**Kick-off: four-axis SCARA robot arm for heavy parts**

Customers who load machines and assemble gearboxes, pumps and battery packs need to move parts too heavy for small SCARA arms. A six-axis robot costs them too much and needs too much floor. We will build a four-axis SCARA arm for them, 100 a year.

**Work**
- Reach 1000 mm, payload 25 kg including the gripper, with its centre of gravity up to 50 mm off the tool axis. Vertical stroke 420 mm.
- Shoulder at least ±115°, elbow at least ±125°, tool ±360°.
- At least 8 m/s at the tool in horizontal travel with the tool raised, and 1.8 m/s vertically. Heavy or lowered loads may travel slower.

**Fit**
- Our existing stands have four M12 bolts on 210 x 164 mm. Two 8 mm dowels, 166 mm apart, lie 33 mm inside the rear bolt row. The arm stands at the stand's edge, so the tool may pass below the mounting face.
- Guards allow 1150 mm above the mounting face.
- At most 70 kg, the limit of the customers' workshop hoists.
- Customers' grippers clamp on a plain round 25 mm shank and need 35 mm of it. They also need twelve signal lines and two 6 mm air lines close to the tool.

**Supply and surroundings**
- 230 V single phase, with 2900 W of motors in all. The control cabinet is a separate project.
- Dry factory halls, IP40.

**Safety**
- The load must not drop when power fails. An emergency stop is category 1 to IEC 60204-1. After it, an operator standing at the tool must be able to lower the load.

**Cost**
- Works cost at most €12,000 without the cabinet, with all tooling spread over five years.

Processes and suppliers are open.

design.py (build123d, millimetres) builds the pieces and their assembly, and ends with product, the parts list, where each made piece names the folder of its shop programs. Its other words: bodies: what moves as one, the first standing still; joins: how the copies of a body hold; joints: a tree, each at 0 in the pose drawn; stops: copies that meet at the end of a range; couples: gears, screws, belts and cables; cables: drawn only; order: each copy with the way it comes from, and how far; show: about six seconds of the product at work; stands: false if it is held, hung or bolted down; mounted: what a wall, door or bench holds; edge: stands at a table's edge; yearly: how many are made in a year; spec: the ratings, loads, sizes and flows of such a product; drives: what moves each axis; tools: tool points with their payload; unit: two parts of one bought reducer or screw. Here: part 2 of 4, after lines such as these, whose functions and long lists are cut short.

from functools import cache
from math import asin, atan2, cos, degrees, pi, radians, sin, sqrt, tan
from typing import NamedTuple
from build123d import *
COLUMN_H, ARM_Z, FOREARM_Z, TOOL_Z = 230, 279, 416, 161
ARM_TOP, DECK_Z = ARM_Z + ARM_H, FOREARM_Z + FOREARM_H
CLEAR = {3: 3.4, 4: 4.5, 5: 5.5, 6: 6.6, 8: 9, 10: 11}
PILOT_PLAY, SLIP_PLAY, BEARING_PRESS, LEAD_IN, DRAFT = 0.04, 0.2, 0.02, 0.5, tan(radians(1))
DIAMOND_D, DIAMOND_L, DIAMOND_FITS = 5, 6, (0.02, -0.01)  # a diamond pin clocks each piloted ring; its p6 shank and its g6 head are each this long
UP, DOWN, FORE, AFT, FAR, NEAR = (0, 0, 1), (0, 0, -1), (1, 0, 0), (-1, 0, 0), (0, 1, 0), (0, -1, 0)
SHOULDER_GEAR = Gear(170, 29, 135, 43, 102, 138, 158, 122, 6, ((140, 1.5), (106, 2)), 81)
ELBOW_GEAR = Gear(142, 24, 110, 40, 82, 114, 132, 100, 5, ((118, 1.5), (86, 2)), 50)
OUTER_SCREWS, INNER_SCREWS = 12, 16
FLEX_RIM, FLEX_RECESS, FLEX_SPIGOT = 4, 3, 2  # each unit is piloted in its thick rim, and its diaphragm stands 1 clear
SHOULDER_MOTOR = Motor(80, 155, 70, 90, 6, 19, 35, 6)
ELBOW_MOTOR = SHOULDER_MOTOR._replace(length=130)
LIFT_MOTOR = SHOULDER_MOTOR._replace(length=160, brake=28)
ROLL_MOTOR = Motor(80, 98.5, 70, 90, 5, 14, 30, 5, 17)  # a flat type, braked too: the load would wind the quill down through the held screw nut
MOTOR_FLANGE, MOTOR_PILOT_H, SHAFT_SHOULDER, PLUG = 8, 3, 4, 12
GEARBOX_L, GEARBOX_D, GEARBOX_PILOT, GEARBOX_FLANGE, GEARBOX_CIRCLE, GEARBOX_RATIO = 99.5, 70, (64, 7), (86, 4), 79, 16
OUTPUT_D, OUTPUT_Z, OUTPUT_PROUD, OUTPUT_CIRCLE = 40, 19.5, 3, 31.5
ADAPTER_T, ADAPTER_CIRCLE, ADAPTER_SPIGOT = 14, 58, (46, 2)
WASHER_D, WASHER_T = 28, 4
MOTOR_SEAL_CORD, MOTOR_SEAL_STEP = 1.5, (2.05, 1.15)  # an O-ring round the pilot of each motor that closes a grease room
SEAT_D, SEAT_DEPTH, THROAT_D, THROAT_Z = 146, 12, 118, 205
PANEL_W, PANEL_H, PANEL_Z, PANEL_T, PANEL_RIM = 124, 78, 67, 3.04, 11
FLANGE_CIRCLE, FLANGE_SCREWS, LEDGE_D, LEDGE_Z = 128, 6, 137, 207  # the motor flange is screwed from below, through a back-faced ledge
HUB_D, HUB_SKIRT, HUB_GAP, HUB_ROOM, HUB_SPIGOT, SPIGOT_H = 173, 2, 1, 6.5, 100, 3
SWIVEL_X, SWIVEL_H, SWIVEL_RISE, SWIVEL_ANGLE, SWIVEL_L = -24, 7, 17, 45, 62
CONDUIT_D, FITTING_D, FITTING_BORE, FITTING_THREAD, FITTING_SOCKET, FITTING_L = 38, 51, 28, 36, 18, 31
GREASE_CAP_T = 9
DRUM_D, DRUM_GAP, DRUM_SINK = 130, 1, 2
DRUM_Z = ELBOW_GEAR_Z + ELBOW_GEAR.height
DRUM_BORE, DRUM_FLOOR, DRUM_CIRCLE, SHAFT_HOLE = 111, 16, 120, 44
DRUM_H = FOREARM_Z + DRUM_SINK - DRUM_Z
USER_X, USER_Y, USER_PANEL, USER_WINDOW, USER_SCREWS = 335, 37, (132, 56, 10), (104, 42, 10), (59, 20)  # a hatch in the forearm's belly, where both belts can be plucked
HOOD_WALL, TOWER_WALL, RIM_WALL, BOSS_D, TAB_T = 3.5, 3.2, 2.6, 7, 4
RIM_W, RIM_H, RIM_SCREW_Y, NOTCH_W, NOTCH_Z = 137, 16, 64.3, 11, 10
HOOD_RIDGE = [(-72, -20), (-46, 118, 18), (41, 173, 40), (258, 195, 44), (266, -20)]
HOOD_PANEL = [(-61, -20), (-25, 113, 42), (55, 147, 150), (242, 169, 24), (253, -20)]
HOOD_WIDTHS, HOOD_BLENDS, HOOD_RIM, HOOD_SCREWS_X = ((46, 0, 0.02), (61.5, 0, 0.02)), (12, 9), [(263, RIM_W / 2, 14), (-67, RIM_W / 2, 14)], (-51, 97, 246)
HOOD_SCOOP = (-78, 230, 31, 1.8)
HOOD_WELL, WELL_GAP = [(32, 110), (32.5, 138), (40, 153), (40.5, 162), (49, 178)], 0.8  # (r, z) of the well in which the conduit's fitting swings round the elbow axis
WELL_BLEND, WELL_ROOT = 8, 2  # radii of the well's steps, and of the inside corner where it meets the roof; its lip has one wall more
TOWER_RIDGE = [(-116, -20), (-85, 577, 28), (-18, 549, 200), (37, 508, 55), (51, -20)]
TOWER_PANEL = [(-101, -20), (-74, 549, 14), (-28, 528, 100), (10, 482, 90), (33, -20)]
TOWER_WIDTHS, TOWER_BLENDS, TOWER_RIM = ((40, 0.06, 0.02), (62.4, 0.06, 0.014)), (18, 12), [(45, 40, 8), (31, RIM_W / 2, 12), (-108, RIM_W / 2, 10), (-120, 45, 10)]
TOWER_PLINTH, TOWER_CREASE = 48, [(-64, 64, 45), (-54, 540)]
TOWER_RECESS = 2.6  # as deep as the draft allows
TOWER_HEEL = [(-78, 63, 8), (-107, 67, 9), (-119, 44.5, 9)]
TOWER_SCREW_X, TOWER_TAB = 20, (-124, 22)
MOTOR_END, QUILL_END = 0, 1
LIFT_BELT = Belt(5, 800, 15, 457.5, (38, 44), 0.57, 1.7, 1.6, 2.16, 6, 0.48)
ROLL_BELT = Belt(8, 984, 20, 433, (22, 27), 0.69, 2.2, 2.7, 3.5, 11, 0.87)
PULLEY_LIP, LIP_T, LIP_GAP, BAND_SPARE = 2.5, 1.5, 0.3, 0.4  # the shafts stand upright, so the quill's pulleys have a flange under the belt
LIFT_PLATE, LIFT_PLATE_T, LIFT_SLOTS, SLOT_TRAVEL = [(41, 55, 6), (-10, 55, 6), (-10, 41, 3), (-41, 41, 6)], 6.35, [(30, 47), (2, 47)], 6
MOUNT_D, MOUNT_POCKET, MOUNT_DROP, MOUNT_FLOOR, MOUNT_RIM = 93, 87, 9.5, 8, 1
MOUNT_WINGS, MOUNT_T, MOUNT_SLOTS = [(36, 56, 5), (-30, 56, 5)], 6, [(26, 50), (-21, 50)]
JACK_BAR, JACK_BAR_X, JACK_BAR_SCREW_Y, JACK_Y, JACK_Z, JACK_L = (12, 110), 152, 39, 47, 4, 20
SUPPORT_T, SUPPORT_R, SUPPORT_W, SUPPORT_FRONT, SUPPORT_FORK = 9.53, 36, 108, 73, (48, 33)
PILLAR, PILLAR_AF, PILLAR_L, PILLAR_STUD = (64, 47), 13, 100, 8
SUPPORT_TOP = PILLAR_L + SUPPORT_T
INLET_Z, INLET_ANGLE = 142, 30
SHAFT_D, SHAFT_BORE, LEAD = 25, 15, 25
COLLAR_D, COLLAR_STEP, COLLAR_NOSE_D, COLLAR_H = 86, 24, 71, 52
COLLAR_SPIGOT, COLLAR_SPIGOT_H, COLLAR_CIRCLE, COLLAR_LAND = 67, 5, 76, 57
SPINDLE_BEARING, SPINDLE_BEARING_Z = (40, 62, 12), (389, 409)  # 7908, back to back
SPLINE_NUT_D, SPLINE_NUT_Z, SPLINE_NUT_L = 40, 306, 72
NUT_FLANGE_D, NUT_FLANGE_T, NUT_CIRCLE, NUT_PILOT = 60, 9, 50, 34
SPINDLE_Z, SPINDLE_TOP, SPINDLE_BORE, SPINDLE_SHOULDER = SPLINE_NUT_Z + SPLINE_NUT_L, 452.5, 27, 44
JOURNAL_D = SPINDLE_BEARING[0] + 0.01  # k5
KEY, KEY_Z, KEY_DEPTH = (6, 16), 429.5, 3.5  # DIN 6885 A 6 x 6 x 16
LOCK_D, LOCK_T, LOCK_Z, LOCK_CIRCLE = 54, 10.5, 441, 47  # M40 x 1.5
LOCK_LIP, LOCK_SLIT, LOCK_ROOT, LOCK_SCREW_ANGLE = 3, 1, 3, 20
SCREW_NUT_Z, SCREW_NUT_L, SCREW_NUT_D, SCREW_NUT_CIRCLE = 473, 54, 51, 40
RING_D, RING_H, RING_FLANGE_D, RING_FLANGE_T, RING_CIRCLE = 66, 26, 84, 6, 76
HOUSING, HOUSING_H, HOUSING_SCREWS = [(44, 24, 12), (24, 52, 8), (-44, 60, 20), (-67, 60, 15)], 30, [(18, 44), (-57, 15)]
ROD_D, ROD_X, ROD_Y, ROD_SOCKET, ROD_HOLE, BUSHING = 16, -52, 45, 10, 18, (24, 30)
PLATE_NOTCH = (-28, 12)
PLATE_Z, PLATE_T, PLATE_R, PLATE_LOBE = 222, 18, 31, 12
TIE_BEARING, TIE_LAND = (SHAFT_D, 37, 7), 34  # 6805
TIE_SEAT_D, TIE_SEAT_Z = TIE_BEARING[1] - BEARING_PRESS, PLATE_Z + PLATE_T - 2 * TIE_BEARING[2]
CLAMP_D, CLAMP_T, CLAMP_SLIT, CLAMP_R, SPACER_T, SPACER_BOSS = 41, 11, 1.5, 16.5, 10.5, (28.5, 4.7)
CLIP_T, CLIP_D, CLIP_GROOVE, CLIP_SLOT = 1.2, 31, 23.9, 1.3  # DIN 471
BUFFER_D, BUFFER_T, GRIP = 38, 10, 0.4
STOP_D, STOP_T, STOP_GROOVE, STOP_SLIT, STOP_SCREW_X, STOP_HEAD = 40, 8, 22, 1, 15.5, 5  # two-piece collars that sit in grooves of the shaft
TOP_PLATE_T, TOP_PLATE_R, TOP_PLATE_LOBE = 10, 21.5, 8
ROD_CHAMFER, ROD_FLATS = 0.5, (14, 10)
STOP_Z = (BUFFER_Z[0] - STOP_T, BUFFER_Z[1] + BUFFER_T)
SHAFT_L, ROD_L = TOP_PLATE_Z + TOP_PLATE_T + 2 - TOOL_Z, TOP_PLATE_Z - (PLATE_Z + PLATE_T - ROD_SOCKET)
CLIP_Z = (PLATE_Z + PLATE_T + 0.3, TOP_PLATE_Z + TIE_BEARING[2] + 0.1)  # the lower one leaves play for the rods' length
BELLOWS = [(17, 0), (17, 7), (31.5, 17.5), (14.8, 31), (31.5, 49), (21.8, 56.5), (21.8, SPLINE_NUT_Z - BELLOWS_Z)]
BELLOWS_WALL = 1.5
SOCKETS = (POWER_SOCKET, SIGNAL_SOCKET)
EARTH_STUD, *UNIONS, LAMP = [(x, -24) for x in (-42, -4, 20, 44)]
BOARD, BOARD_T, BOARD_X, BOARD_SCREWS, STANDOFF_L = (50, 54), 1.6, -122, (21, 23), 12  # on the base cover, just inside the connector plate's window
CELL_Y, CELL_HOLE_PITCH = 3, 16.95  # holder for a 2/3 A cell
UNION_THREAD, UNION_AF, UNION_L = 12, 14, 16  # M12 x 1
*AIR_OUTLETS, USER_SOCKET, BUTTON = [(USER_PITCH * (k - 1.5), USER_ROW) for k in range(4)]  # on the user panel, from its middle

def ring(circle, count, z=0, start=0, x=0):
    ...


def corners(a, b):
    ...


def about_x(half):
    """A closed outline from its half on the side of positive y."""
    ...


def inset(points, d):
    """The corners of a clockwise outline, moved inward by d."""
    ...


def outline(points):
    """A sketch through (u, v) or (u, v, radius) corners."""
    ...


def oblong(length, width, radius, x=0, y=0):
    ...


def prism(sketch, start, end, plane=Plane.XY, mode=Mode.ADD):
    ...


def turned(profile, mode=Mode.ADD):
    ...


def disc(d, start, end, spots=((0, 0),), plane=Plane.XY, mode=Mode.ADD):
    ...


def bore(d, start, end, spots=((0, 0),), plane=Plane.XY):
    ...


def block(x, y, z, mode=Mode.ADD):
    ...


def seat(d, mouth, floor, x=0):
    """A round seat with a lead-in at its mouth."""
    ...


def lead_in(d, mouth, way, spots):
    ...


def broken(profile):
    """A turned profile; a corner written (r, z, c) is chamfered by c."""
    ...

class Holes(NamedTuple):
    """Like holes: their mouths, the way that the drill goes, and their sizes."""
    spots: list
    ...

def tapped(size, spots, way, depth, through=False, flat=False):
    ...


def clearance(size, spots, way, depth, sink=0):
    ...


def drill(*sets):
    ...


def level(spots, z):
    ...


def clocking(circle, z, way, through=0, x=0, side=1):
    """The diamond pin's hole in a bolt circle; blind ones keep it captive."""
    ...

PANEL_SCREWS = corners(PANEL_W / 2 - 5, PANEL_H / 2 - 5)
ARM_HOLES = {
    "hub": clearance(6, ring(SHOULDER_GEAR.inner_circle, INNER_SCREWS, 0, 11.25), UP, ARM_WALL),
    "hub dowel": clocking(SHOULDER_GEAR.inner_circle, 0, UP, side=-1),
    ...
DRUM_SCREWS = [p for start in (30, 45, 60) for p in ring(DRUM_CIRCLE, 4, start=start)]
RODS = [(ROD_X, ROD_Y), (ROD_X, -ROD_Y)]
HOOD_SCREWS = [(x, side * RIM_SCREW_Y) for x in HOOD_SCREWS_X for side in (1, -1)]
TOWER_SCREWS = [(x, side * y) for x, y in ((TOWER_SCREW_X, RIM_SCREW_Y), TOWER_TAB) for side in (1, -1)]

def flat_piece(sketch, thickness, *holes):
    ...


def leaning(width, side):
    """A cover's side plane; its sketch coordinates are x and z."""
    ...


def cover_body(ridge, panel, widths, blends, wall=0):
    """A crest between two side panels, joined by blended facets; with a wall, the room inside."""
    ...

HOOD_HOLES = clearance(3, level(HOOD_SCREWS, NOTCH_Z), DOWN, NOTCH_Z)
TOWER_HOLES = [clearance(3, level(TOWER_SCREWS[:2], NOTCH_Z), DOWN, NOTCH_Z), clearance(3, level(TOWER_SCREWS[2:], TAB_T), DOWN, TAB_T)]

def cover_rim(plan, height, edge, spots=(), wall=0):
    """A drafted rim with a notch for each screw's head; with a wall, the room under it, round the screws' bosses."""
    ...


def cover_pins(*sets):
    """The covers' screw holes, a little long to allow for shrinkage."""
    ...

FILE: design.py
def hood_scoop(side):
    """The side panel is undercut beneath a crease that fades toward the front."""
    rear, front, height, depth = HOOD_SCOOP
    face = HOOD_WIDTHS[1][0] - height * HOOD_WIDTHS[1][2]
    with BuildPart() as scoop:
        loft([Plane.YZ.offset(x) * outline([(side * y, z) for y, z in ((face - d + 0.7, -5), (face - d, height - 6), (face - d + 3, height + 4), (face + 9, height + 4), (face + 9, -5))]) for x, d in ((rear, depth), (front, -1))], ruled=True)
    return scoop.part


@cache
def hood_solid(wall=0):
    """The hood's outside; with a wall, the room inside it. The origin is on the elbow axis, on the deck."""
    with BuildPart() as solid:
        add(cover_body(HOOD_RIDGE, HOOD_PANEL, HOOD_WIDTHS, HOOD_BLENDS, wall))
        if not wall:
            add([hood_scoop(1), hood_scoop(-1)], mode=Mode.SUBTRACT)
        add(cover_rim(HOOD_RIM, RIM_H, 2, HOOD_SCREWS, wall and RIM_WALL))
    return solid.part


def hood_well(wall=0):
    """The drafted room in which the fitting swings; with a wall, the funnel round it, which ends just over the conduit's support."""
    floor, (neck, _), *steps, (mouth, top) = SUPPORT_TOP + WELL_GAP, *HOOD_WELL
    side = [(neck + wall, floor), *[(r + wall, z - wall / 4, WELL_BLEND) for r, z in steps], (mouth + wall, top - wall / 4)]
    with BuildPart() as well:
        turned([(0, floor), *side, (mouth + wall + 1, top + 20), (0, top + 20)])
    return well.part


def hood_body(wall=0):
    """The outside less the well, or with a wall the room less the funnel; roof and well meet in a round, so that the wall runs on evenly."""
    solid, well = hood_solid(wall), hood_well(wall)
    with BuildPart() as body:
        add(solid)
        add(well, mode=Mode.SUBTRACT)
        lip = [e for e in body.edges() if e.center().Z > SUPPORT_TOP and all(s.shell().distance_to(e @ 0.5) < 0.002 for s in (well, solid))]
        fillet(lip, WELL_ROOT + HOOD_WALL - wall)
    return body.part


def make_hood():
    skin, room = hood_body(), hood_body(HOOD_WALL)
    with BuildPart() as part:
        add(skin)
        add(room, mode=Mode.SUBTRACT)
        add(cover_pins(HOOD_HOLES), mode=Mode.SUBTRACT)
    return part.part


def tower_recess(side, wall):
    """The rear of each side panel is set back behind a J-shaped crease that fades toward the top."""
    half, along, up = TOWER_WIDTHS[1]
    (x0, z0, radius), (x1, z1) = TOWER_CREASE
    fade = TOWER_RECESS / z1
    with BuildPart() as recess:
        sections = []
        for out, flare in ((0, 0), (2 * TOWER_RECESS, 9)):
            grow = flare - 4 + wall / 3
            points = [(-140, TOWER_PLINTH - 8 - grow), (x0 + grow, z0 - grow, radius + grow), (x1 + grow, z1), (-140, z1)]
            sections.append(leaning((half - wall - TOWER_RECESS + out, along, up - fade), side) * outline(points))
        loft(sections, ruled=True)
    return recess.part


@cache
def tower_solid(wall=0):
    """The tower's outside; with a wall, the room inside it. The origin is on the quill's axis, on the deck."""
    with BuildPart() as solid:
        add(cover_body(TOWER_RIDGE, TOWER_PANEL, TOWER_WIDTHS, TOWER_BLENDS, wall))
        add([tower_recess(1, wall), tower_recess(-1, wall)], mode=Mode.SUBTRACT)
        add(cover_rim(TOWER_RIM, RIM_H, 2, TOWER_SCREWS[:2], wall and RIM_WALL))
        add(cover_rim(TOWER_HEEL, TOWER_PLINTH + 2, 4, wall=wall))
        if not wall:
            extrude(oblong(24, 2 * TOWER_TAB[1] + 12, 5, TOWER_TAB[0] + 7), amount=TAB_T, taper=1)
    return solid.part


def make_tower():
    skin, room = tower_solid(), tower_solid(TOWER_WALL)
    with BuildPart() as part:
        add(skin)
        add(room, mode=Mode.SUBTRACT)
        add(cover_pins(*TOWER_HOLES), mode=Mode.SUBTRACT)
    return part.part


# ================================================================ turned pieces of shoulder and elbow; profiles run round the section as (r, z) or (r, z, chamfer)
def turned_piece(profile, *holes):
    with BuildPart() as part:
        turned(broken(profile))
        drill(*holes)
    return part.part


def pilot(d):
    """The radius of a spigot for a bore of this diameter."""
    return (d - PILOT_PLAY) / 2


def sealed_seat(m, face, way):
    """The mouth of a motor's seat, from its bore outward, with a step for the O-ring."""
    r, (width, depth) = m.pilot / 2, MOTOR_SEAL_STEP
    return [(r, face + way * depth, 0.3), (r + width, face + way * depth), (r + width, face)]


C = LEAD_IN
FLANGE_T, FLANGE_TOP = SEAT_DEPTH - 0.1, SEAT_DEPTH + FLEX_SPIGOT
FLANGE_PROFILE = [*sealed_seat(SHOULDER_MOTOR, 0, 1), ((SEAT_D - SLIP_PLAY) / 2, 0, 1), ((SEAT_D - SLIP_PLAY) / 2, FLANGE_T, C), (pilot(SHOULDER_GEAR.recess_d), FLANGE_T), (pilot(SHOULDER_GEAR.recess_d), FLANGE_TOP, C),
                  (SHAFT_HOLE / 2, FLANGE_TOP, C), (SHAFT_HOLE / 2, MOTOR_PILOT_H + 1), (SHOULDER_MOTOR.pilot / 2, MOTOR_PILOT_H + 1)]
FLANGE_HOLES = [tapped(4, ring(FLANGE_CIRCLE, FLANGE_SCREWS), UP, 10.2), tapped(6, ring(SHOULDER_MOTOR.circle, 4, 0, 45), UP, 9.6)]


def make_motor_flange():  # the floor of the grease room, so all its screw holes are blind
    return turned_piece(FLANGE_PROFILE, *FLANGE_HOLES)


HUB_H = ARM_Z - (COLUMN_H + SHOULDER_GEAR.outer_h + HUB_GAP)
HUB_WEB = ARM_Z - (COLUMN_H + SHOULDER_GEAR.height)
HUB_PROFILE = [(HUB_D / 2 - HUB_SKIRT, -HUB_H), (HUB_D / 2, -HUB_H, C), (HUB_D / 2, 0, C), (pilot(HUB_SPIGOT), 0), (pilot(HUB_SPIGOT), SPIGOT_H, C), (FITTING_THREAD / 2, SPIGOT_H), (FITTING_THREAD / 2, -HUB_WEB),
               (SHOULDER_GEAR.inner_d / 2, -HUB_WEB), (SHOULDER_GEAR.inner_d / 2, HUB_ROOM - HUB_H, C), (HUB_D / 2 - HUB_SKIRT, HUB_ROOM - HUB_H)]
HUB_HOLES = [clearance(6, ARM_HOLES["hub"].spots, DOWN, HUB_WEB), *[clocking(SHOULDER_GEAR.inner_circle, 0, DOWN, HUB_WEB, side=side) for side in (1, -1)]]


def make_shoulder_hub():
    """The origin is at the upper arm's underside; the skirt covers the gear's screw heads, and the M36 x 1.5 port leads to the grease and the wave generator's screw."""
    return turned_piece(HUB_PROFILE, *HUB_HOLES)


WASHER_PROFILE = [(CLEAR[6] / 2, 0), (WASHER_D / 2, 0, C), (WASHER_D / 2, WASHER_T, C), (CLEAR[6] / 2, WASHER_T)]


def make_shaft_washer():
    return turned_piece(WASHER_PROFILE)


GREASE_CAP_PROFILE = [(FITTING_THREAD / 2, -GREASE_CAP_T), (ELBOW_GEAR.outer_d / 2, -GREASE_CAP_T, C), (ELBOW_GEAR.outer_d / 2, 0, C), (pilot(ELBOW_GEAR.recess_d), 0), (pilot(ELBOW_GEAR.recess_d), FLEX_SPIGOT, C), (FITTING_THREAD / 2, FLEX_SPIGOT)]
GREASE_CAP_HOLES = clearance(5, ring(ELBOW_GEAR.outer_circle, OUTER_SCREWS, -GREASE_CAP_T, 15), UP, GREASE_CAP_T)


def make_grease_cap():  # its M36 x 1.5 port gives access to the wave generator's screw
    return turned_piece(GREASE_CAP_PROFILE, GREASE_CAP_HOLES)


DRUM_SKIRT = DRUM_Z - ARM_TOP - DRUM_GAP
DRUM_PROFILE = [(ELBOW_GEAR.inner_d / 2, -DRUM_SKIRT, C), (pilot(DRUM_D), -DRUM_SKIRT, C), (pilot(DRUM_D), DRUM_H, C), (DRUM_BORE / 2, DRUM_H, C), (DRUM_BORE / 2, DRUM_FLOOR), *sealed_seat(ELBOW_MOTOR, DRUM_FLOOR, -1)[::-1],
                (ELBOW_MOTOR.pilot / 2, DRUM_FLOOR - MOTOR_PILOT_H - 1), (SHAFT_HOLE / 2, DRUM_FLOOR - MOTOR_PILOT_H - 1), (SHAFT_HOLE / 2, 0), (ELBOW_GEAR.inner_d / 2, 0)]
DRUM_HOLES = [clearance(5, ring(ELBOW_GEAR.inner_circle, INNER_SCREWS, DRUM_FLOOR, 11.25), DOWN, DRUM_FLOOR, 5.5), tapped(6, ring(ELBOW_MOTOR.circle, 4, DRUM_FLOOR, 45), DOWN, 10), tapped(5, level(DRUM_SCREWS, DRUM_H), DOWN, 12),
              clocking(DRUM_CIRCLE, DRUM_H, DOWN), clocking(ELBOW_GEAR.inner_circle, 0, UP)]


def make_elbow_drum():
    """The origin is on the circular spline; the elbow motor stands on the floor of the cup."""
    return turned_piece(DRUM_PROFILE, *DRUM_HOLES)


# ================================================================ motor mounts and conduit support
def slots(spots, start, end):
    for x, y in spots:
        prism(Pos(x, y) * slot_shape(), start, end, mode=Mode.SUBTRACT)


def slot_shape():
    with BuildSketch() as sketch:
        SlotCenterToCenter(SLOT_TRAVEL, CLEAR[5])
    return sketch.sketch


LIFT_PLATE_HOLES = tapped(6, ring(LIFT_MOTOR.circle, 4, LIFT_PLATE_T, 45), DOWN, LIFT_PLATE_T, True)


def make_lift_motor_plate():
    with BuildPart() as part:
        prism(outline(about_x(LIFT_PLATE)), 0, LIFT_PLATE_T)
        bore(LIFT_MOTOR.pilot + 0.5, 0, LIFT_PLATE_T)
        slots(about_x(LIFT_SLOTS), 0, LIFT_PLATE_T)
        drill(LIFT_PLATE_HOLES)
    return part.part


MOUNT_HOLES = tapped(4, ring(GEARBOX_CIRCLE, 8, -MOUNT_DROP, 22.5), DOWN, MOUNT_FLOOR, True)


def mount_plan():
    return outline(about_x(MOUNT_WINGS))


def make_roll_motor_mount():
    """A cup that hangs through the deck by two slotted wings; the origin is at deck level."""
    with BuildPart() as part:
        disc(MOUNT_D, -MOUNT_DROP - MOUNT_FLOOR, 0)
        prism(oblong(2 * MOUNT_D, 2 * MOUNT_D, 0) - mount_plan(), -MOUNT_RIM, 0, mode=Mode.SUBTRACT)
        prism(mount_plan(), 0, MOUNT_T)
        bore(MOUNT_POCKET, -MOUNT_DROP, MOUNT_T)
        seat(GEARBOX_PILOT[0], -MOUNT_DROP, -MOUNT_DROP - MOUNT_FLOOR)
        slots(about_x(MOUNT_SLOTS), 0, MOUNT_T)
        drill(MOUNT_HOLES)
    return part.part


JACK_HOLES = [clearance(6, level(about_x([(0, JACK_BAR_SCREW_Y)]), JACK_BAR[0]), DOWN, JACK_BAR[0]), tapped(5, level(about_x([(JACK_BAR[0] / 2, JACK_Y)]), JACK_Z), AFT, JACK_BAR[0], True)]


def make_jack_bar():
    """Its two set screws push the roll motor's mount aft, and so tension the belt."""
    return flat_piece(oblong(*JACK_BAR, 0), JACK_BAR[0], *JACK_HOLES)


SUPPORT_HOLES = [clearance(8, level(about_x([PILLAR]), SUPPORT_T), DOWN, SUPPORT_T), tapped(FITTING_THREAD, [(0, 0, SUPPORT_T)], DOWN, SUPPORT_T, True, True)]


def support_plan():
    (root, gap), half = SUPPORT_FORK, SUPPORT_W / 2
    return outline(about_x([(root, gap, 6), (SUPPORT_FRONT, gap, 4), (SUPPORT_FRONT, half, 6), (root, half, 10), (0, SUPPORT_R, 40), (-SUPPORT_R, SUPPORT_R, 28)]))


def make_conduit_support():
    """A thick fork on two pillars, which holds the conduit's swivel on the elbow axis."""
    return flat_piece(support_plan(), SUPPORT_T, *SUPPORT_HOLES)


# ================================================================ roll spindle
BEARING_BORE, BEARING_D, BEARING_W = SPINDLE_BEARING
COLLAR_SEATS = (SPINDLE_BEARING_Z[0] + BEARING_W - FOREARM_Z, SPINDLE_BEARING_Z[1] - FOREARM_Z)
COLLAR_BORE = BEARING_D - BEARING_PRESS
COLLAR_PROFILE = [(COLLAR_BORE / 2, -COLLAR_H, C), (COLLAR_NOSE_D / 2, -COLLAR_H, 1), (COLLAR_NOSE_D / 2, -COLLAR_STEP), (COLLAR_D / 2, -COLLAR_STEP, C), (COLLAR_D / 2, 0, C), (pilot(COLLAR_SPIGOT), 0), (pilot(COLLAR_SPIGOT), COLLAR_SPIGOT_H, C),
                  (COLLAR_BORE / 2, COLLAR_SPIGOT_H, C), (COLLAR_BORE / 2, COLLAR_SEATS[1]), (COLLAR_LAND / 2, COLLAR_SEATS[1]), (COLLAR_LAND / 2, COLLAR_SEATS[0]), (COLLAR_BORE / 2, COLLAR_SEATS[0])]
COLLAR_HOLES = tapped(4, ring(COLLAR_CIRCLE, 8, 0, 22.5), DOWN, 10)


def make_quill_collar():
    """The housing of the spindle's two bearings; the origin is at the forearm's underside."""
    return turned_piece(COLLAR_PROFILE, COLLAR_HOLES)


SPINDLE_L, SPINDLE_SEAT = SPINDLE_TOP - SPINDLE_Z, SPINDLE_BEARING_Z[0] - SPINDLE_Z
SPINDLE_RELIEF = (LOCK_Z - SPINDLE_Z - 3, LOCK_Z - SPINDLE_Z - 0.5, BEARING_BORE - 2.4)
SPINDLE_PROFILE = [(NUT_PILOT / 2, 0, C), (NUT_FLANGE_D / 2, 0, C), (NUT_FLANGE_D / 2, NUT_FLANGE_T, C), (SPINDLE_SHOULDER / 2, NUT_FLANGE_T), (SPINDLE_SHOULDER / 2, SPINDLE_SEAT), (JOURNAL_D / 2, SPINDLE_SEAT),
                   (JOURNAL_D / 2, SPINDLE_RELIEF[0]), (BEARING_BORE / 2, SPINDLE_RELIEF[1]), (BEARING_BORE / 2, SPINDLE_L, 1), (SPINDLE_BORE / 2, SPINDLE_L, C), (SPINDLE_BORE / 2, SPIGOT_H + 1), (NUT_PILOT / 2, SPIGOT_H + 1)]
SPINDLE_HOLES = [tapped(5, ring(NUT_CIRCLE, 4, 0, 45), UP, NUT_FLANGE_T, True), Holes(ring(NUT_CIRCLE, 4), UP, 5, 6, through=False)]


def key_shape():
    with BuildSketch() as sketch:
        SlotOverall(KEY[1], KEY[0], rotation=90)
    return sketch.sketch


def make_spindle():  # a four-pin socket in its flange holds it while the lock ring is tightened
    low, high, root = SPINDLE_RELIEF
    with BuildPart() as part:
        turned(broken(SPINDLE_PROFILE))
        turned([(root / 2, low), (BEARING_BORE, low), (BEARING_BORE, high), (root / 2, high)], Mode.SUBTRACT)
        prism(Pos(0, KEY_Z - SPINDLE_Z) * key_shape(), BEARING_BORE / 2 - KEY_DEPTH, BEARING_BORE, Plane.YZ, Mode.SUBTRACT)
        drill(*SPINDLE_HOLES)
    return part.part


RACE_SPACER_T = SPINDLE_BEARING_Z[1] - SPINDLE_BEARING_Z[0] - BEARING_W
RACE_SPACER_PROFILE = [(BEARING_BORE / 2 + 0.05, 0, C), (24, 0, C), (24, RACE_SPACER_T, C), (BEARING_BORE / 2 + 0.05, RACE_SPACER_T, C)]


def make_bearing_spacer():  # between the inner rings; ground to the collar's land, it sets the preload
    return turned_piece(RACE_SPACER_PROFILE)


LOCK_PROFILE = [(BEARING_BORE / 2, 0), (LOCK_D / 2, 0, C), (LOCK_D / 2, LOCK_T, C), (BEARING_BORE / 2, LOCK_T)]
LOCK_BODY, LOCK_SCREWS = LOCK_T - LOCK_LIP - LOCK_SLIT, about_x(ring(LOCK_CIRCLE, 1, start=LOCK_SCREW_ANGLE))
LOCK_HOLES = [Holes(ring(LOCK_CIRCLE, 4, LOCK_T, 45), DOWN, 4, 8, through=False), clearance(3, level(LOCK_SCREWS, LOCK_T), DOWN, LOCK_LIP), tapped(3, level(LOCK_SCREWS, LOCK_BODY), DOWN, LOCK_BODY, True)]


def make_lock_ring():
    """A self-locking ring. A four-pin socket beds the stack in at 150 N m and tightens it to 100 N m, which clamps pulley, inner rings and spacer solid; two screws then pinch the slit lip on to the thread."""
    with BuildPart() as part:
        turned(broken(LOCK_PROFILE))
        block((LOCK_ROOT, LOCK_D), (-LOCK_D, LOCK_D), (LOCK_BODY, LOCK_BODY + LOCK_SLIT), Mode.SUBTRACT)
        drill(*LOCK_HOLES)
    return part.part


# ================================================================ pulleys
def groove_centres(b, pulley):
    return ring(b.tip_d(pulley) - 2 * (b.depth - b.groove_r), b.teeth[pulley])


def tooth_outline(b, pulley, grow=0):
    """Round-bottomed grooves whose flanks flare into rounded tips; grow moves the outline outward."""
    tips, half, flank = b.tip_d(pulley) / 2, 180 / b.teeth[pulley], Vector(1, 0).rotate(Axis.Z, b.flank)
    centre, across = Vector(groove_centres(b, pulley)[0]), flank.rotate(Axis.Z, 90)
    foot = centre + across * (b.groove_r + b.tip_r)
    tip = foot + flank * (sqrt(foot.dot(flank) ** 2 - foot.length ** 2 + (tips - b.tip_r) ** 2) - foot.dot(flank))
    root_r, tip_r, land = b.groove_r - grow, b.tip_r + grow, tip.normalized() * (tips + grow)
    with BuildLine() as pitch:
        RadiusArc(centre - Vector(root_r, 0), centre + across * root_r, root_r)
        Line(centre + across * root_r, tip - across * tip_r)
        RadiusArc(tip - across * tip_r, land, -tip_r)
        mirror(about=Plane.XZ)
        RadiusArc(land, Vector(land.X, -land.Y).rotate(Axis.Z, 2 * half), -(tips + grow))
    with BuildSketch() as sketch:
        make_face([edge.rotate(Axis.Z, 2 * half * k) for k in range(b.teeth[pulley]) for edge in pitch.edges()])
    return sketch.sketch


def rim_d(b):
    return b.tip_d(QUILL_END) + 2 * PULLEY_LIP


def band_h(b):
    return LIP_GAP + b.width + BAND_SPARE


def cut_teeth(b, low):
    """The toothed band above a pulley's flange."""
    prism(oblong(2 * rim_d(b), 2 * rim_d(b), 0) - tooth_outline(b, QUILL_END), low, low + band_h(b), mode=Mode.SUBTRACT)


ROLL_PULLEY_Z = SPINDLE_BEARING_Z[1] + BEARING_W
ROLL_BAND_Z = ROLL_BELT.z - LIP_GAP - ROLL_PULLEY_Z
ROLL_RIM = (ROLL_BAND_Z - LIP_T, ROLL_BAND_Z + band_h(ROLL_BELT))
KEYWAY_TO = BEARING_BORE / 2 + 2.8


def roll_pulley_profile():
    bore_r, floor, rim = (BEARING_BORE + PILOT_PLAY) / 2, LOCK_Z - ROLL_PULLEY_Z, rim_d(ROLL_BELT) / 2
    return [(bore_r, 0, C), (24.5, 0), (24.5, 1), (28, 1, C), (28, ROLL_RIM[0]), (rim, ROLL_RIM[0]), (rim, ROLL_RIM[1]), ((LOCK_D + 1) / 2, ROLL_RIM[1], C), ((LOCK_D + 1) / 2, floor), (bore_r, floor)]


def make_roll_pulley():
    """The lock ring clamps it; the key is the second way for its torque."""
    with BuildPart() as part:
        turned(broken(roll_pulley_profile()))
        cut_teeth(ROLL_BELT, ROLL_BAND_Z)
        block((0, KEYWAY_TO), (-KEY[0] / 2, KEY[0] / 2), (0, ROLL_RIM[1]), Mode.SUBTRACT)
    return part.part


LIFT_PULLEY_Z = LIFT_BELT.z - LIP_GAP - LIP_T
LIFT_RIM, LIFT_WEB = LIP_T + band_h(LIFT_BELT), SCREW_NUT_Z - LIFT_PULLEY_Z
LIFT_PULLEY_HOLES = clearance(5, ring(SCREW_NUT_CIRCLE, 6), UP, LIFT_WEB, 5.5)


def lift_pulley_profile():
    rim = rim_d(LIFT_BELT) / 2
    return [(SPINDLE_BORE / 2, 0, C), (rim, 0), (rim, LIFT_RIM), (29, LIFT_RIM), (29, LIFT_WEB + 2, C), (SCREW_NUT_D / 2, LIFT_WEB + 2, C), (SCREW_NUT_D / 2, LIFT_WEB), (SPINDLE_BORE / 2, LIFT_WEB)]


def make_lift_pulley():
    with BuildPart() as part:
        turned(broken(lift_pulley_profile()))
        cut_teeth(LIFT_BELT, LIP_T)
        drill(LIFT_PULLEY_HOLES)
    return part.part


# ================================================================ quill
BUSHING_SEAT = BUSHING[0] - BEARING_PRESS
HOUSING_HOLES = [clearance(4, ring(RING_CIRCLE, 6, HOUSING_H, 30), DOWN, HOUSING_H, 5.5), clearance(5, level(about_x(HOUSING_SCREWS), HOUSING_H), DOWN, HOUSING_H, 7.5)]


def make_nut_housing():  # carries the screw nut and the rods' bushings
    with BuildPart() as part:
        prism(outline(about_x(HOUSING)), 0, HOUSING_H)
        seat(RING_D, 0, HOUSING_H)
        bore(BUSHING_SEAT, 0, HOUSING_H, RODS)
        lead_in(BUSHING_SEAT, HOUSING_H, -1, RODS)
        drill(*HOUSING_HOLES)
    return part.part

def tie_plan(radius, lobe):
    """A fork from the shaft to the two rods."""
    reach, way = sqrt(ROD_X ** 2 + ROD_Y ** 2), atan2(ROD_Y, ROD_X)
    normal = way - pi / 2 + asin((radius - lobe) / reach)
    n = Vector(cos(normal), sin(normal))
    rod, notch = Vector(ROD_X, ROD_Y), Vector(PLATE_NOTCH[0], 0)
    inward = atan2(notch.Y - rod.Y, notch.X - rod.X) - pi / 2 + asin(lobe / (notch - rod).length)
    on_hub, on_lobe, heel = n * radius, rod + n * lobe, rod + Vector(cos(inward), sin(inward)) * lobe
    with BuildSketch() as plan:
        with BuildLine():
            RadiusArc((radius, 0), on_hub, -radius)
            Line(on_hub, on_lobe)
            RadiusArc(on_lobe, heel, -lobe)
            Line(heel, notch)
            mirror(about=Plane.XZ)
        make_face()
        fillet(plan.vertices().sort_by_distance(notch)[0], PLATE_NOTCH[1])
    return plan.sketch


PLATE_HOLES = clearance(10, level(RODS, 0), UP, PLATE_T)
TOP_PLATE_HOLES = clearance(6, level(RODS, TOP_PLATE_T), DOWN, TOP_PLATE_T)


def make_tie_plate():
    with BuildPart() as part:
        prism(tie_plan(PLATE_R, PLATE_LOBE), 0, PLATE_T)
        bore(TIE_LAND, 0, PLATE_T)
        seat(TIE_SEAT_D, PLATE_T, TIE_SEAT_Z - PLATE_Z)
        bore(ROD_D + PILOT_PLAY, PLATE_T - ROD_SOCKET, PLATE_T, RODS)
        lead_in(ROD_D + PILOT_PLAY, PLATE_T, -1, RODS)
        drill(PLATE_HOLES)
    return part.part


def make_upper_tie_plate():  # it rests on its bearing, and carries the rods and the lower plate
    with BuildPart() as part:
        prism(tie_plan(TOP_PLATE_R, TOP_PLATE_LOBE), 0, TOP_PLATE_T)
        bore(TIE_LAND, 0, TOP_PLATE_T)
        seat(TIE_SEAT_D, 0, TIE_BEARING[2])
        drill(TOP_PLATE_HOLES)
    return part.part


ROD_HOLES = [tapped(10, [(0, 0, 0)], UP, 20), tapped(6, [(0, 0, ROD_L)], DOWN, 12)]
ROD_PROFILE = [(0, 0), (ROD_D / 2, 0, ROD_CHAMFER), (ROD_D / 2, ROD_L, ROD_CHAMFER), (0, ROD_L)]


def make_guide_rod():
    """Both ends seat on the tie plates, so the pair is ground square and to one length. The spanner flats lie at the upper end, which never enters the bushing."""
    across, length = ROD_FLATS
    with BuildPart() as part:
        turned(broken(ROD_PROFILE))
        for side in (1, -1):
            block((-ROD_D, ROD_D), (side * across / 2, side * ROD_D), (ROD_L - length, ROD_L), Mode.SUBTRACT)
        drill(*ROD_HOLES)
    return part.part


CLAMP_SCREWS = ring(2 * CLAMP_R, 4)[1:]
CLAMP_HEAD = 5
CLAMP_PROFILE = [(SHAFT_D / 2, 0, C), (CLAMP_D / 2, 0, C), (CLAMP_D / 2, CLAMP_T, C), (SHAFT_D / 2, CLAMP_T, C)]
CLAMP_HOLES = [clearance(3, CLAMP_SCREWS, UP, CLAMP_T), clearance(4, [(CLAMP_R, -CLAMP_D / 2, CLAMP_T / 2)], FAR, CLAMP_D / 2, CLAMP_D / 2 - CLAMP_HEAD), tapped(4, [(CLAMP_R, 0, CLAMP_T / 2)], FAR, CLAMP_D / 2, True)]


def make_clamp_collar():
    with BuildPart() as part:
        turned(broken(CLAMP_PROFILE))
        block((0, CLAMP_D), (-CLAMP_SLIT / 2, CLAMP_SLIT / 2), (0, CLAMP_T), Mode.SUBTRACT)
        drill(*CLAMP_HOLES)
    return part.part


SPACER_BODY = SPACER_T - SPACER_BOSS[1]
SPACER_PROFILE = [(SHAFT_D / 2 + 0.05, 0), (CLAMP_D / 2, 0, C), (CLAMP_D / 2, SPACER_BODY, C), (SPACER_BOSS[0] / 2, SPACER_BODY), (SPACER_BOSS[0] / 2, SPACER_T), (SHAFT_D / 2 + 0.05, SPACER_T)]
SPACER_HOLES = tapped(3, CLAMP_SCREWS, UP, SPACER_BODY, True)


def make_spacer_ring():
    return turned_piece(SPACER_PROFILE, SPACER_HOLES)


def bellows_inside():
    """The inner line, from the cuff that grips the shaft up to the rim."""
    grip, top = (SHAFT_D - GRIP) / 2, BELLOWS[-1][1]
    folds = [p[:2] for p in inset([(0, top), *BELLOWS[::-1], (0, 0)], BELLOWS_WALL)[2:-3]][::-1]
    folds[1] = (SHAFT_D / 2 + 0.5, folds[1][1])
    return [(grip, 0), (grip, BELLOWS[1][1] - 1), (BELLOWS[1][0] - 1, BELLOWS[1][1] + 1.2), *folds, (folds[-1][0], top)]


def make_bellows():
    """It rides on the shaft, catches its grease and hides the stop collar; its open cuff slips over the spline nut."""
    return turned_piece([*BELLOWS, *bellows_inside()[::-1]])


# ================================================================ connector plate, user panel and board
PANEL_HOLES = clearance(4, level(PANEL_SCREWS, PANEL_T), DOWN, PANEL_T)
SOCKET_HOLES = tapped(3, [(s.spot[0] + u, s.spot[1] + v, PANEL_T) for s in SOCKETS for u, v in corners(s.screws / 2, s.screws / 2)], DOWN, PANEL_T, True)
UNION_HOLES = tapped(UNION_THREAD, level([LAMP, *UNIONS], PANEL_T), DOWN, PANEL_T, True)
EARTH_HOLE = Holes(level([EARTH_STUD], PANEL_T), DOWN, 5, PANEL_T)
USER_HOLES = [clearance(4, level(corners(*USER_SCREWS), 0), UP, PANEL_T), tapped(UNION_THREAD, level([*AIR_OUTLETS, USER_SOCKET, BUTTON], 0), UP, PANEL_T, True)]
BOARD_HOLES = Holes(level(corners(*BOARD_SCREWS), BOARD_T), DOWN, 3.2, BOARD_T)
CELL_HOLES = BOARD_HOLES._replace(spots=[(side * CELL_HOLE_PITCH / 2, CELL_Y, BOARD_T) for side in (1, -1)])


def make_connector_plate():
    with BuildPart() as part:
        prism(oblong(PANEL_W, PANEL_H, 4), 0, PANEL_T)
        for s in SOCKETS:
            bore(s.d + 0.4, 0, PANEL_T, [s.spot])
        drill(PANEL_HOLES, SOCKET_HOLES, UNION_HOLES, EARTH_HOLE)
    return part.part


def make_user_panel():
    """Air and signals for the tool, and the brake release within reach of the quill; its lines are plugged in before it is screwed on."""
    return flat_piece(oblong(*USER_PANEL), PANEL_T, *USER_HOLES)


def make_interface_board():
    return flat_piece(oblong(*BOARD, 2), BOARD_T, BOARD_HOLES, CELL_HOLES)


# ================================================================ bought parts
CAP_HEADS = {3: (5.5, 2.5), 4: (7, 3), 5: (8.5, 4), 6: (10, 5), 8: (13, 6), 10: (16, 8)}
COUNTERSUNK_KEYS = {4: 2.5, 6: 4}
BUTTON_HEADS = {3: (5.7, 1.65, 2), 4: (7.6, 2.2, 2.5), 5: (9.5, 2.75, 3)}


def hexagon(across):
    with BuildSketch() as sketch:
        RegularPolygon(across / 2, 6, major_radius=False)
    return sketch.sketch


@cache
def screw(name):
    """A standard screw by its name; the origin is under the head, or at the top of a countersunk or set screw, and the shank points to -z."""
    standard, size = name.split()
    d, length = (int(v) for v in size[1:].split("x"))
    tip = [(0, -length), (d / 2, -length, 0.1 * d)]
    if standard == "ISO4762":
        head, key = CAP_HEADS[d]
        top, rest = d, [(d / 2, 0), (head / 2, 0), (head / 2, d, 0.08 * d)]
    elif standard == "ISO7380":
        head, top, key = BUTTON_HEADS[d]
        rest = [(d / 2, 0), (head / 2, 0), (head / 2, 0.15 * top), (0.42 * head, 0.55 * top), (0.24 * head, top)]
    elif standard == "ISO10642":
        top, key, rest = 0, COUNTERSUNK_KEYS[d], [(d / 2, -0.62 * d), (1.12 * d, 0)]
    else:
        top, key, rest = 0, d / 2, [(d / 2, 0)]
    with BuildPart() as part:
        turned(broken([*tip, *rest, (0, top)]))
        prism(hexagon(key), top - 0.5 * d, top, mode=Mode.SUBTRACT)
    return part.part


def sleeve(inner, outer, height):
    return turned_piece([(inner / 2, 0), (outer / 2, 0), (outer / 2, height), (inner / 2, height)])


def nut(across, thread, height):
    with BuildPart() as part:
        prism(hexagon(across), 0, height)
        bore(thread, 0, height)
    return part.part


def dowel(d, length):
    return turned_piece([(0, 0), (d / 2, 0, 0.1 * d), (d / 2, length, 0.1 * d), (0, length)])


def press_plug(d):
    """It closes an empty hole; z = 0 is under its head."""
    return turned_piece([(0, -8), (d / 2, -8, C), (d / 2, 0), (d / 2 + 1.5, 0), (d / 2 + 1.5, 1.5), (0, 1.5)])


def diamond_pin():
    """Its head bears only along x, so that the pilot alone centres the ring."""
    shank, r = ((DIAMOND_D + fit) / 2 for fit in DIAMOND_FITS)
    with BuildPart() as part:
        turned(broken([(0, 0), (shank, 0, C), (shank, DIAMOND_L), (r, DIAMOND_L), (r, 2 * DIAMOND_L, C), (0, 2 * DIAMOND_L)]))
        for side in (1, -1):
            prism(outline([(side * x, side * y) for x, y in ((-r, r / 4), (0, 0.75 * r), (r, r / 4), (r, r + 1), (-r, r + 1))]), DIAMOND_L, 2 * DIAMOND_L, mode=Mode.SUBTRACT)
    return part.part


def o_ring(inner, cord):
    with BuildPart() as part:
        Torus((inner + cord) / 2, cord / 2)
    return part.part


def inner_ring(sizes, outer):
    return sleeve(sizes[0], outer, sizes[2])


def outer_ring(sizes, inner, land):
    """The outer ring with its balls and shields."""
    _, d, width = sizes
    return turned_piece([(inner / 2, 0.3), (land / 2, 0.3), (land / 2, 0), (d / 2, 0), (d / 2, width), (land / 2, width), (land / 2, width - 0.3), (inner / 2, width - 0.3)])


# ---------------------------------------------------------------- strain wave units
SEAL_GROOVES, ROLLER = {1.5: (2.1, 1.1), 2: (2.7, 1.5)}, 4


def seal_groove(seal, face, way):
    low, (width, depth) = seal[0] / 2 - 0.1, SEAL_GROOVES[seal[1]]
    turned([(low, face), (low + width, face), (low + width, face + way * depth), (low, face + way * depth)], Mode.SUBTRACT)


def race(g, play):
    r, z = pilot(g.inner_d) + play, (g.outer_h + FLEX_RIM) / 2
    return [(r, z - ROLLER), (r + ROLLER, z), (r, z + ROLLER)]


def flexspline(g):
    """The hat-shaped flexspline; its thick rim is screwed to the outer ring of the crossed roller bearing."""
    cup, ring_r = g.teeth_d / 2 - 0.1, pilot(g.inner_d) + 0.1
    with BuildPart() as part:
        turned(broken([(g.bore / 2, FLEX_RECESS), (g.recess_d / 2, FLEX_RECESS), (g.recess_d / 2, 0), (g.outer_d / 2, 0), (g.outer_d / 2, g.outer_h, 0.3), (ring_r, g.outer_h), *race(g, 0.1)[::-1],
                       (ring_r, FLEX_RIM), (cup, FLEX_RIM), (cup, g.height - 2), (g.bore / 2, g.height - 2)]))
        seal_groove(g.seals[0], 0, 1)
        drill(gear_holes(g)[0], clocking(g.outer_circle, 0, UP), clocking(g.outer_circle, g.outer_h, DOWN))
    return part.part


def gear_holes(g):
    return clearance(g.screw, ring(g.outer_circle, OUTER_SCREWS, g.outer_h, 15), DOWN, g.outer_h), tapped(g.screw, ring(g.inner_circle, INNER_SCREWS, g.height, 11.25), DOWN, 14)


def circular_spline(g):
    """The circular spline, in one with the bearing's inner ring and its rollers."""
    low, r = FLEX_RIM + 0.5, pilot(g.inner_d)
    with BuildPart() as part:
        turned(broken([(g.teeth_d / 2, low), (r, low), *race(g, 0), (r, g.height, 0.3), (g.teeth_d / 2, g.height)]))
        seal_groove(g.seals[1], g.height, -1)
        drill(gear_holes(g)[1], clocking(g.inner_circle, g.height, DOWN))
    return part.part


def keyway(shaft_d, key, start, end):
    block((0, shaft_d / 2 + key / 2 - 0.2), (-key / 2, key / 2), (start, end), Mode.SUBTRACT)


def wave_generator(g, hub, cam):
    """The cam with its flexible bearing; z = 0 is the hub's end on the motor shaft's shoulder."""
    m = SHOULDER_MOTOR
    with BuildPart() as part:
        disc(36, 0, hub)
        disc(g.bore - 0.2, *cam)
        if cam[1] > hub:
            bore(WASHER_D + 6, hub, cam[1])
        bore(m.shaft_d, 0, hub)
        keyway(m.shaft_d, m.key, 0, hub)
    return part.part


# ---------------------------------------------------------------- servo motors and gearbox
ENCODER_L, ENCODER_SHAFT, BRAKE_Z, PLUG_W, PLUG_L = 28, 9, 15, 18, 22


def rotor_sizes(m):
    return 0.55 * m.frame, -(m.length - ENCODER_L - 18), -18 - m.brake


def plug_spots(m):
    """The middles of the power plug and the encoder plug, on the -x side."""
    return [(-(m.frame + PLUG) / 2, y, z) for y, z in ((m.frame / 2 - 22, ENCODER_L + 22 - m.length), (22 - m.frame / 2, ENCODER_L + 14 - m.length))]


def motor_holes(m):
    return clearance(m.screw, ring(m.circle, 4, -MOTOR_FLANGE, 45), UP, MOTOR_FLANGE)


def motor_stator(m):
    """Flange, stator and the two keyed plugs."""
    core, back, front = rotor_sizes(m)
    with BuildPart() as part:
        prism(oblong(m.frame, m.frame, m.frame / 8), ENCODER_L - m.length, 0)
        for x, y, _ in ring(m.circle + 14, 4, start=45):
            prism(oblong(22, 22, 6, x, y), ENCODER_L - m.length, -MOTOR_FLANGE, mode=Mode.SUBTRACT)
        disc(m.pilot, 0, MOTOR_PILOT_H)
        for x, y, z in plug_spots(m):
            block((x - PLUG / 2, x + PLUG), (y - PLUG_W / 2 + 2, y + PLUG_W / 2 - 2), (z - PLUG_L / 2, z + PLUG_L / 2))
        bore(core + 1, back - 0.1, front + 0.1)
        bore(m.shaft_d + 6.1, -m.length, MOTOR_PILOT_H)
        if m.brake:
            bore(m.frame - 14, -BRAKE_Z - m.brake, -BRAKE_Z)
        drill(motor_holes(m))
    return part.part


def motor_encoder(m):
    """The encoder in its cap, on the rotor's tail."""
    with BuildPart() as part:
        disc(m.frame - 14, -m.length, ENCODER_L - m.length)
        bore(ENCODER_SHAFT + 0.1, 8 - m.length, ENCODER_L - m.length)
    return part.part


def motor_brake(m):
    """A spring-applied brake behind the front bearing."""
    with BuildPart() as part:
        disc(m.frame - 14, -BRAKE_Z - m.brake, -BRAKE_Z)
        bore(m.shaft_d + 6.1, -BRAKE_Z - m.brake, -BRAKE_Z)
    return part.part


def keyed_shaft(d, length, key, start):
    disc(d, 0, length)
    block((0, d / 2 + key / 2 - 0.5), (-key / 2, key / 2), (start + 2, length - 2))


def shaft_hole(m):
    return tapped(m.screw, [(0, 0, m.shaft_l)], DOWN, 17)


def motor_rotor(m):
    core, back, front = rotor_sizes(m)
    with BuildPart() as part:
        disc(m.shaft_d + 6, back - 11, SHAFT_SHOULDER)
        disc(ENCODER_SHAFT, 9 - m.length, back)
        disc(core, back, front)
        keyed_shaft(m.shaft_d, m.shaft_l, m.key, SHAFT_SHOULDER)
        drill(shaft_hole(m))
    return part.part


MOTOR_FACE = OUTPUT_Z - GEARBOX_L  # the gearbox's z = 0 is its flange's seat, and its output looks to +z
ADAPTER_Z, CARRIER, INPUT_D = MOTOR_FACE + ADAPTER_T, (-20, 8), 32
GEARBOX_HOLES = [clearance(4, ring(GEARBOX_CIRCLE, 8, -GEARBOX_FLANGE[1], 22.5), UP, GEARBOX_FLANGE[1]), tapped(4, ring(ADAPTER_CIRCLE, 4, ADAPTER_Z), UP, 10)]
ADAPTER_HOLES = [tapped(5, ring(ROLL_MOTOR.circle, 4, MOTOR_FACE, 45), UP, ADAPTER_T, True), clearance(4, ring(ADAPTER_CIRCLE, 4, MOTOR_FACE), UP, ADAPTER_T, MOTOR_PILOT_H + 6)]
OUTPUT_HOLES = tapped(5, ring(OUTPUT_CIRCLE, 8, OUTPUT_Z), DOWN, 7.5)


def gearbox_case():
    (pilot_d, pilot_l), (flange_d, flange_t), (spigot_d, spigot_l) = GEARBOX_PILOT, GEARBOX_FLANGE, ADAPTER_SPIGOT
    with BuildPart() as part:
        disc(GEARBOX_D, ADAPTER_Z, 0)
        disc(spigot_d - PILOT_PLAY, ADAPTER_Z - spigot_l, ADAPTER_Z)
        disc(flange_d, -flange_t, 0)
        disc(pilot_d - PILOT_PLAY, 0, pilot_l)
        disc(pilot_d - 1, pilot_l, OUTPUT_Z - OUTPUT_PROUD)
        bore(INPUT_D + 2, MOTOR_FACE, 0)
        bore(OUTPUT_D + 0.1, 0, OUTPUT_Z)
        bore(OUTPUT_D + 10.2, CARRIER[0] - 0.1, CARRIER[1] + 0.1)
        drill(*GEARBOX_HOLES)
    return part.part


def gearbox_adapter():
    """The gearbox's plate for this motor's flange; it covers the gearbox's own screws."""
    m = ROLL_MOTOR
    with BuildPart() as part:
        prism(oblong(m.frame, m.frame, m.frame / 8), MOTOR_FACE, ADAPTER_Z)
        seat(m.pilot, MOTOR_FACE, MOTOR_FACE + MOTOR_PILOT_H + 1)
        seat(ADAPTER_SPIGOT[0], ADAPTER_Z, MOTOR_FACE)
        drill(*ADAPTER_HOLES)
    return part.part


def gearbox_output():
    """The second stage's carrier, in its two bearings, and the output flange."""
    with BuildPart() as part:
        disc(OUTPUT_D + 10, *CARRIER)
        disc(OUTPUT_D - PILOT_PLAY, CARRIER[1], OUTPUT_Z)
        drill(OUTPUT_HOLES)
    return part.part


def gearbox_input():
    """The clamp hub, which takes the motor's shaft, and the first stage."""
    m, start = ROLL_MOTOR, MOTOR_FACE + SHAFT_SHOULDER
    with BuildPart() as part:
        disc(INPUT_D, start, CARRIER[0] - 0.2)
        bore(m.shaft_d, start, MOTOR_FACE + m.shaft_l + 1)
        keyway(m.shaft_d, m.key, start, MOTOR_FACE + m.shaft_l + 1)
    return part.part


# ---------------------------------------------------------------- motor pulleys and belts; z = 0 is the belt's lower edge
PINION_RIM, PINION_SET_SCREW = 2, (5, 6)
PINION_HUB_R, PINION_TOP = LIFT_MOTOR.shaft_d / 2 + LIFT_MOTOR.key / 2 - 0.5 + PINION_SET_SCREW[1], DECK_Z + LIFT_PLATE_T - SHAFT_SHOULDER - LIFT_BELT.z
LIFT_PINION_HOLE = tapped(PINION_SET_SCREW[0], [(PINION_HUB_R, 0, (LIFT_BELT.width + PINION_RIM + PINION_TOP) / 2)], AFT, PINION_SET_SCREW[1], True)
ROLL_PINION_SEAT = DECK_Z - MOUNT_DROP - OUTPUT_Z - ROLL_BELT.z
ROLL_PINION_HOLES = clearance(5, ring(OUTPUT_CIRCLE, 8, -PINION_RIM), UP, PINION_RIM + ROLL_PINION_SEAT, 8)


def flanged_teeth(b):
    with BuildPart() as part:
        prism(tooth_outline(b, MOTOR_END), 1 - PINION_RIM, b.width + PINION_RIM - 1)
        for z in (-PINION_RIM, b.width + PINION_RIM - 1):
            disc(b.tip_d(MOTOR_END) + 2 * PULLEY_LIP, z, z + 1)
    return part.part


def lift_pinion():
    with BuildPart() as part:
        add(flanged_teeth(LIFT_BELT))
        disc(2 * PINION_HUB_R, LIFT_BELT.width + PINION_RIM, PINION_TOP)
        bore(LIFT_MOTOR.shaft_d, -PINION_RIM, PINION_TOP)
        keyway(LIFT_MOTOR.shaft_d, LIFT_MOTOR.key, -PINION_RIM, PINION_TOP)
        drill(LIFT_PINION_HOLE)
    return part.part


def roll_pinion():
    """It is piloted on the gearbox's output flange and screwed to it."""
    with BuildPart() as part:
        add(flanged_teeth(ROLL_BELT))
        seat(OUTPUT_D, ROLL_BELT.width + PINION_RIM, ROLL_PINION_SEAT)
        drill(ROLL_PINION_HOLES)
    return part.part


def belt(b):
    """The belt's back, from the motor's pulley at the origin to the quill's."""
    span = b.centres
    with BuildPart() as part:
        for grow, mode in ((b.back, Mode.ADD), (0, Mode.SUBTRACT)):
            small, large = (b.tip_d(end) / 2 + grow for end in (MOTOR_END, QUILL_END))
            lean = asin((large - small) / span)
            n = Vector(-sin(lean), cos(lean))
            with BuildSketch() as loop:
                with BuildLine():
                    RadiusArc((-small, 0), n * small, small)
                    Line(n * small, Vector(span, 0) + n * large)
                    RadiusArc(Vector(span, 0) + n * large, (span + large, 0), large)
                    mirror(about=Plane.XZ)
                make_face()
            extrude(loop.sketch, amount=b.width, dir=UP, mode=mode)
    return part.part


# ---------------------------------------------------------------- ball screw spline
SPLINE_NUT_HOLES = clearance(5, ring(NUT_CIRCLE, 4, SPLINE_NUT_L - NUT_FLANGE_T, 45), UP, NUT_FLANGE_T)
SCREW_NUT_HOLES = tapped(5, ring(SCREW_NUT_CIRCLE, 6), UP, 12)
RING_HOLES = tapped(4, ring(RING_CIRCLE, 6, 0, 30), DOWN, RING_FLANGE_T, True)
NUT_BORE = SHAFT_D + 0.06


def quill_shaft():
    """Hollow, with a plain h7 tool end. The four spline grooves run out through the top, and so does the screw's helix"""
    grooves = sorted([*[(z, CLIP_GROOVE, CLIP_SLOT) for z in CLIP_Z], *[(z, STOP_GROOVE, STOP_T) for z in STOP_Z]])
    side = [(d / 2, z - TOOL_Z + rise) for z, root, width in grooves for d, rise in ((SHAFT_D, 0), (root, 0), (root, width), (SHAFT_D, width))]
    with BuildPart() as part:
        turned(broken([(SHAFT_BORE / 2, 0, C), (SHAFT_D / 2, 0, C), *side, (SHAFT_D / 2, SHAFT_L, C), (SHAFT_BORE / 2, SHAFT_L)]))
        bore(4, STOP_Z[0] + STOP_T / 2 - TOOL_Z, SHAFT_L, ring(SHAFT_D + 1.6, 4, start=45))
    return part.part


STOP_HOLES = [clearance(3, [(side * STOP_SCREW_X, -STOP_D / 2, STOP_T / 2) for side in (1, -1)], FAR, STOP_D / 2, STOP_D / 2 - STOP_HEAD),
              tapped(3, [(side * STOP_SCREW_X, STOP_SLIT / 2, STOP_T / 2) for side in (1, -1)], FAR, 14, True)]


def stop_half(side):
    """Half of a two-piece collar: the near one takes the screws' heads, the far one their threads."""
    with BuildPart() as part:
        turned(broken([(STOP_GROOVE / 2, 0), (STOP_D / 2, 0, C), (STOP_D / 2, STOP_T, C), (STOP_GROOVE / 2, STOP_T)]))
        block((-STOP_D, STOP_D), (side * STOP_SLIT / 2, -side * STOP_D), (0, STOP_T), Mode.SUBTRACT)
        drill(STOP_HOLES[side > 0])
    return part.part


def spline_nut():
    top, under, bore_r = SPLINE_NUT_L, SPLINE_NUT_L - NUT_FLANGE_T, NUT_BORE / 2
    with BuildPart() as part:
        turned(broken([(bore_r, 0, C), (SPLINE_NUT_D / 2, 0, C), (SPLINE_NUT_D / 2, under), (NUT_FLANGE_D / 2, under), (NUT_FLANGE_D / 2, top), (pilot(NUT_PILOT), top), (pilot(NUT_PILOT), top + SPIGOT_H, C), (bore_r, top + SPIGOT_H)]))
        drill(SPLINE_NUT_HOLES)
    return part.part


def ball_row(play, z):
    r = pilot(SCREW_NUT_D) + play
    return [(r, z - 3), (r + 3, z), (r, z + 3)]


def screw_nut():
    r, rise, bore_r = pilot(SCREW_NUT_D), DECK_Z - SCREW_NUT_Z, NUT_BORE / 2
    rows = [*ball_row(0, rise + 4), *ball_row(0, rise + RING_H - 6)]
    return turned_piece([(bore_r, 0, C), (r, 0, C), *rows, (r, rise + RING_H + 3), (21.5, rise + RING_H + 3), (21.5, SCREW_NUT_L, C), (bore_r, SCREW_NUT_L, C)], SCREW_NUT_HOLES)


def screw_nut_ring():
    """The flanged outer ring of the screw nut's support bearing; the origin is at deck level."""
    r = pilot(SCREW_NUT_D) + 0.1
    rows = [*ball_row(0.1, 4), *ball_row(0.1, RING_H - 6)][::-1]
    return turned_piece([(r, -RING_FLANGE_T), (pilot(RING_FLANGE_D), -RING_FLANGE_T, C), (pilot(RING_FLANGE_D), 0), (pilot(RING_D), 0), (pilot(RING_D), RING_H, C), (r, RING_H), *rows], RING_HOLES)


def circlip():
    with BuildPart() as part:
        add(sleeve(CLIP_GROOVE, CLIP_D, CLIP_T))
        block((-CLIP_D, 0), (-1.5, 1.5), (0, CLIP_T), Mode.SUBTRACT)
    return part.part


def parallel_key():
    with BuildPart() as part:
        prism(key_shape(), 0, KEY[0], Plane.YZ)
    return part.part


# ---------------------------------------------------------------- conduit fittings, sockets and small parts
class Swivel(NamedTuple):
    """The elbow of a swivel fitting: the height of its knee, its lean toward +x, and the steps of its leg as (diameter, end)."""
    rise: float
    angle: float
    steps: list

    @property
    def leg(self):
        return Plane((0, 0, self.rise), x_dir=heading(-self.angle), z_dir=heading(90 - self.angle))

    @property
    def length(self):
        return self.steps[-1][1]


def heading(angle):
    return (cos(radians(angle)), 0, sin(radians(angle)))


BRACKET_SWIVEL = Swivel(SWIVEL_RISE, SWIVEL_ANGLE, [(44, 12), (47, 28), (FITTING_D, 44), (FITTING_D - 2, 45), (FITTING_D, SWIVEL_L)])
HOOD_SWIVEL = Swivel(INLET_Z - SUPPORT_TOP - SWIVEL_H, -INLET_ANGLE, [(FITTING_D - 2, 16), (FITTING_D, FITTING_L)])
NIPPLE_L = 9


def swivel_nipple():
    with BuildPart() as part:
        prism(hexagon(46), 0, SWIVEL_H)
        disc(FITTING_THREAD, -NIPPLE_L, 0)
        bore(FITTING_BORE + 2.2, -NIPPLE_L, SWIVEL_H)
        bore(FITTING_BORE + 7.2, 1.9, 4.1)
    return part.part


def conduit_grip(plane, end):
    """The socket end of a fitting, with the windows of its locking clip."""
    bore(FITTING_BORE, 0, end, plane=plane)
    bore(CONDUIT_D + 0.6, end - FITTING_SOCKET, end, plane=plane)
    for side in (1, -1):
        prism(oblong(16, 6, 0, -6, side * (FITTING_D / 2 + 1)), end - 18, end - 11, plane, Mode.SUBTRACT)
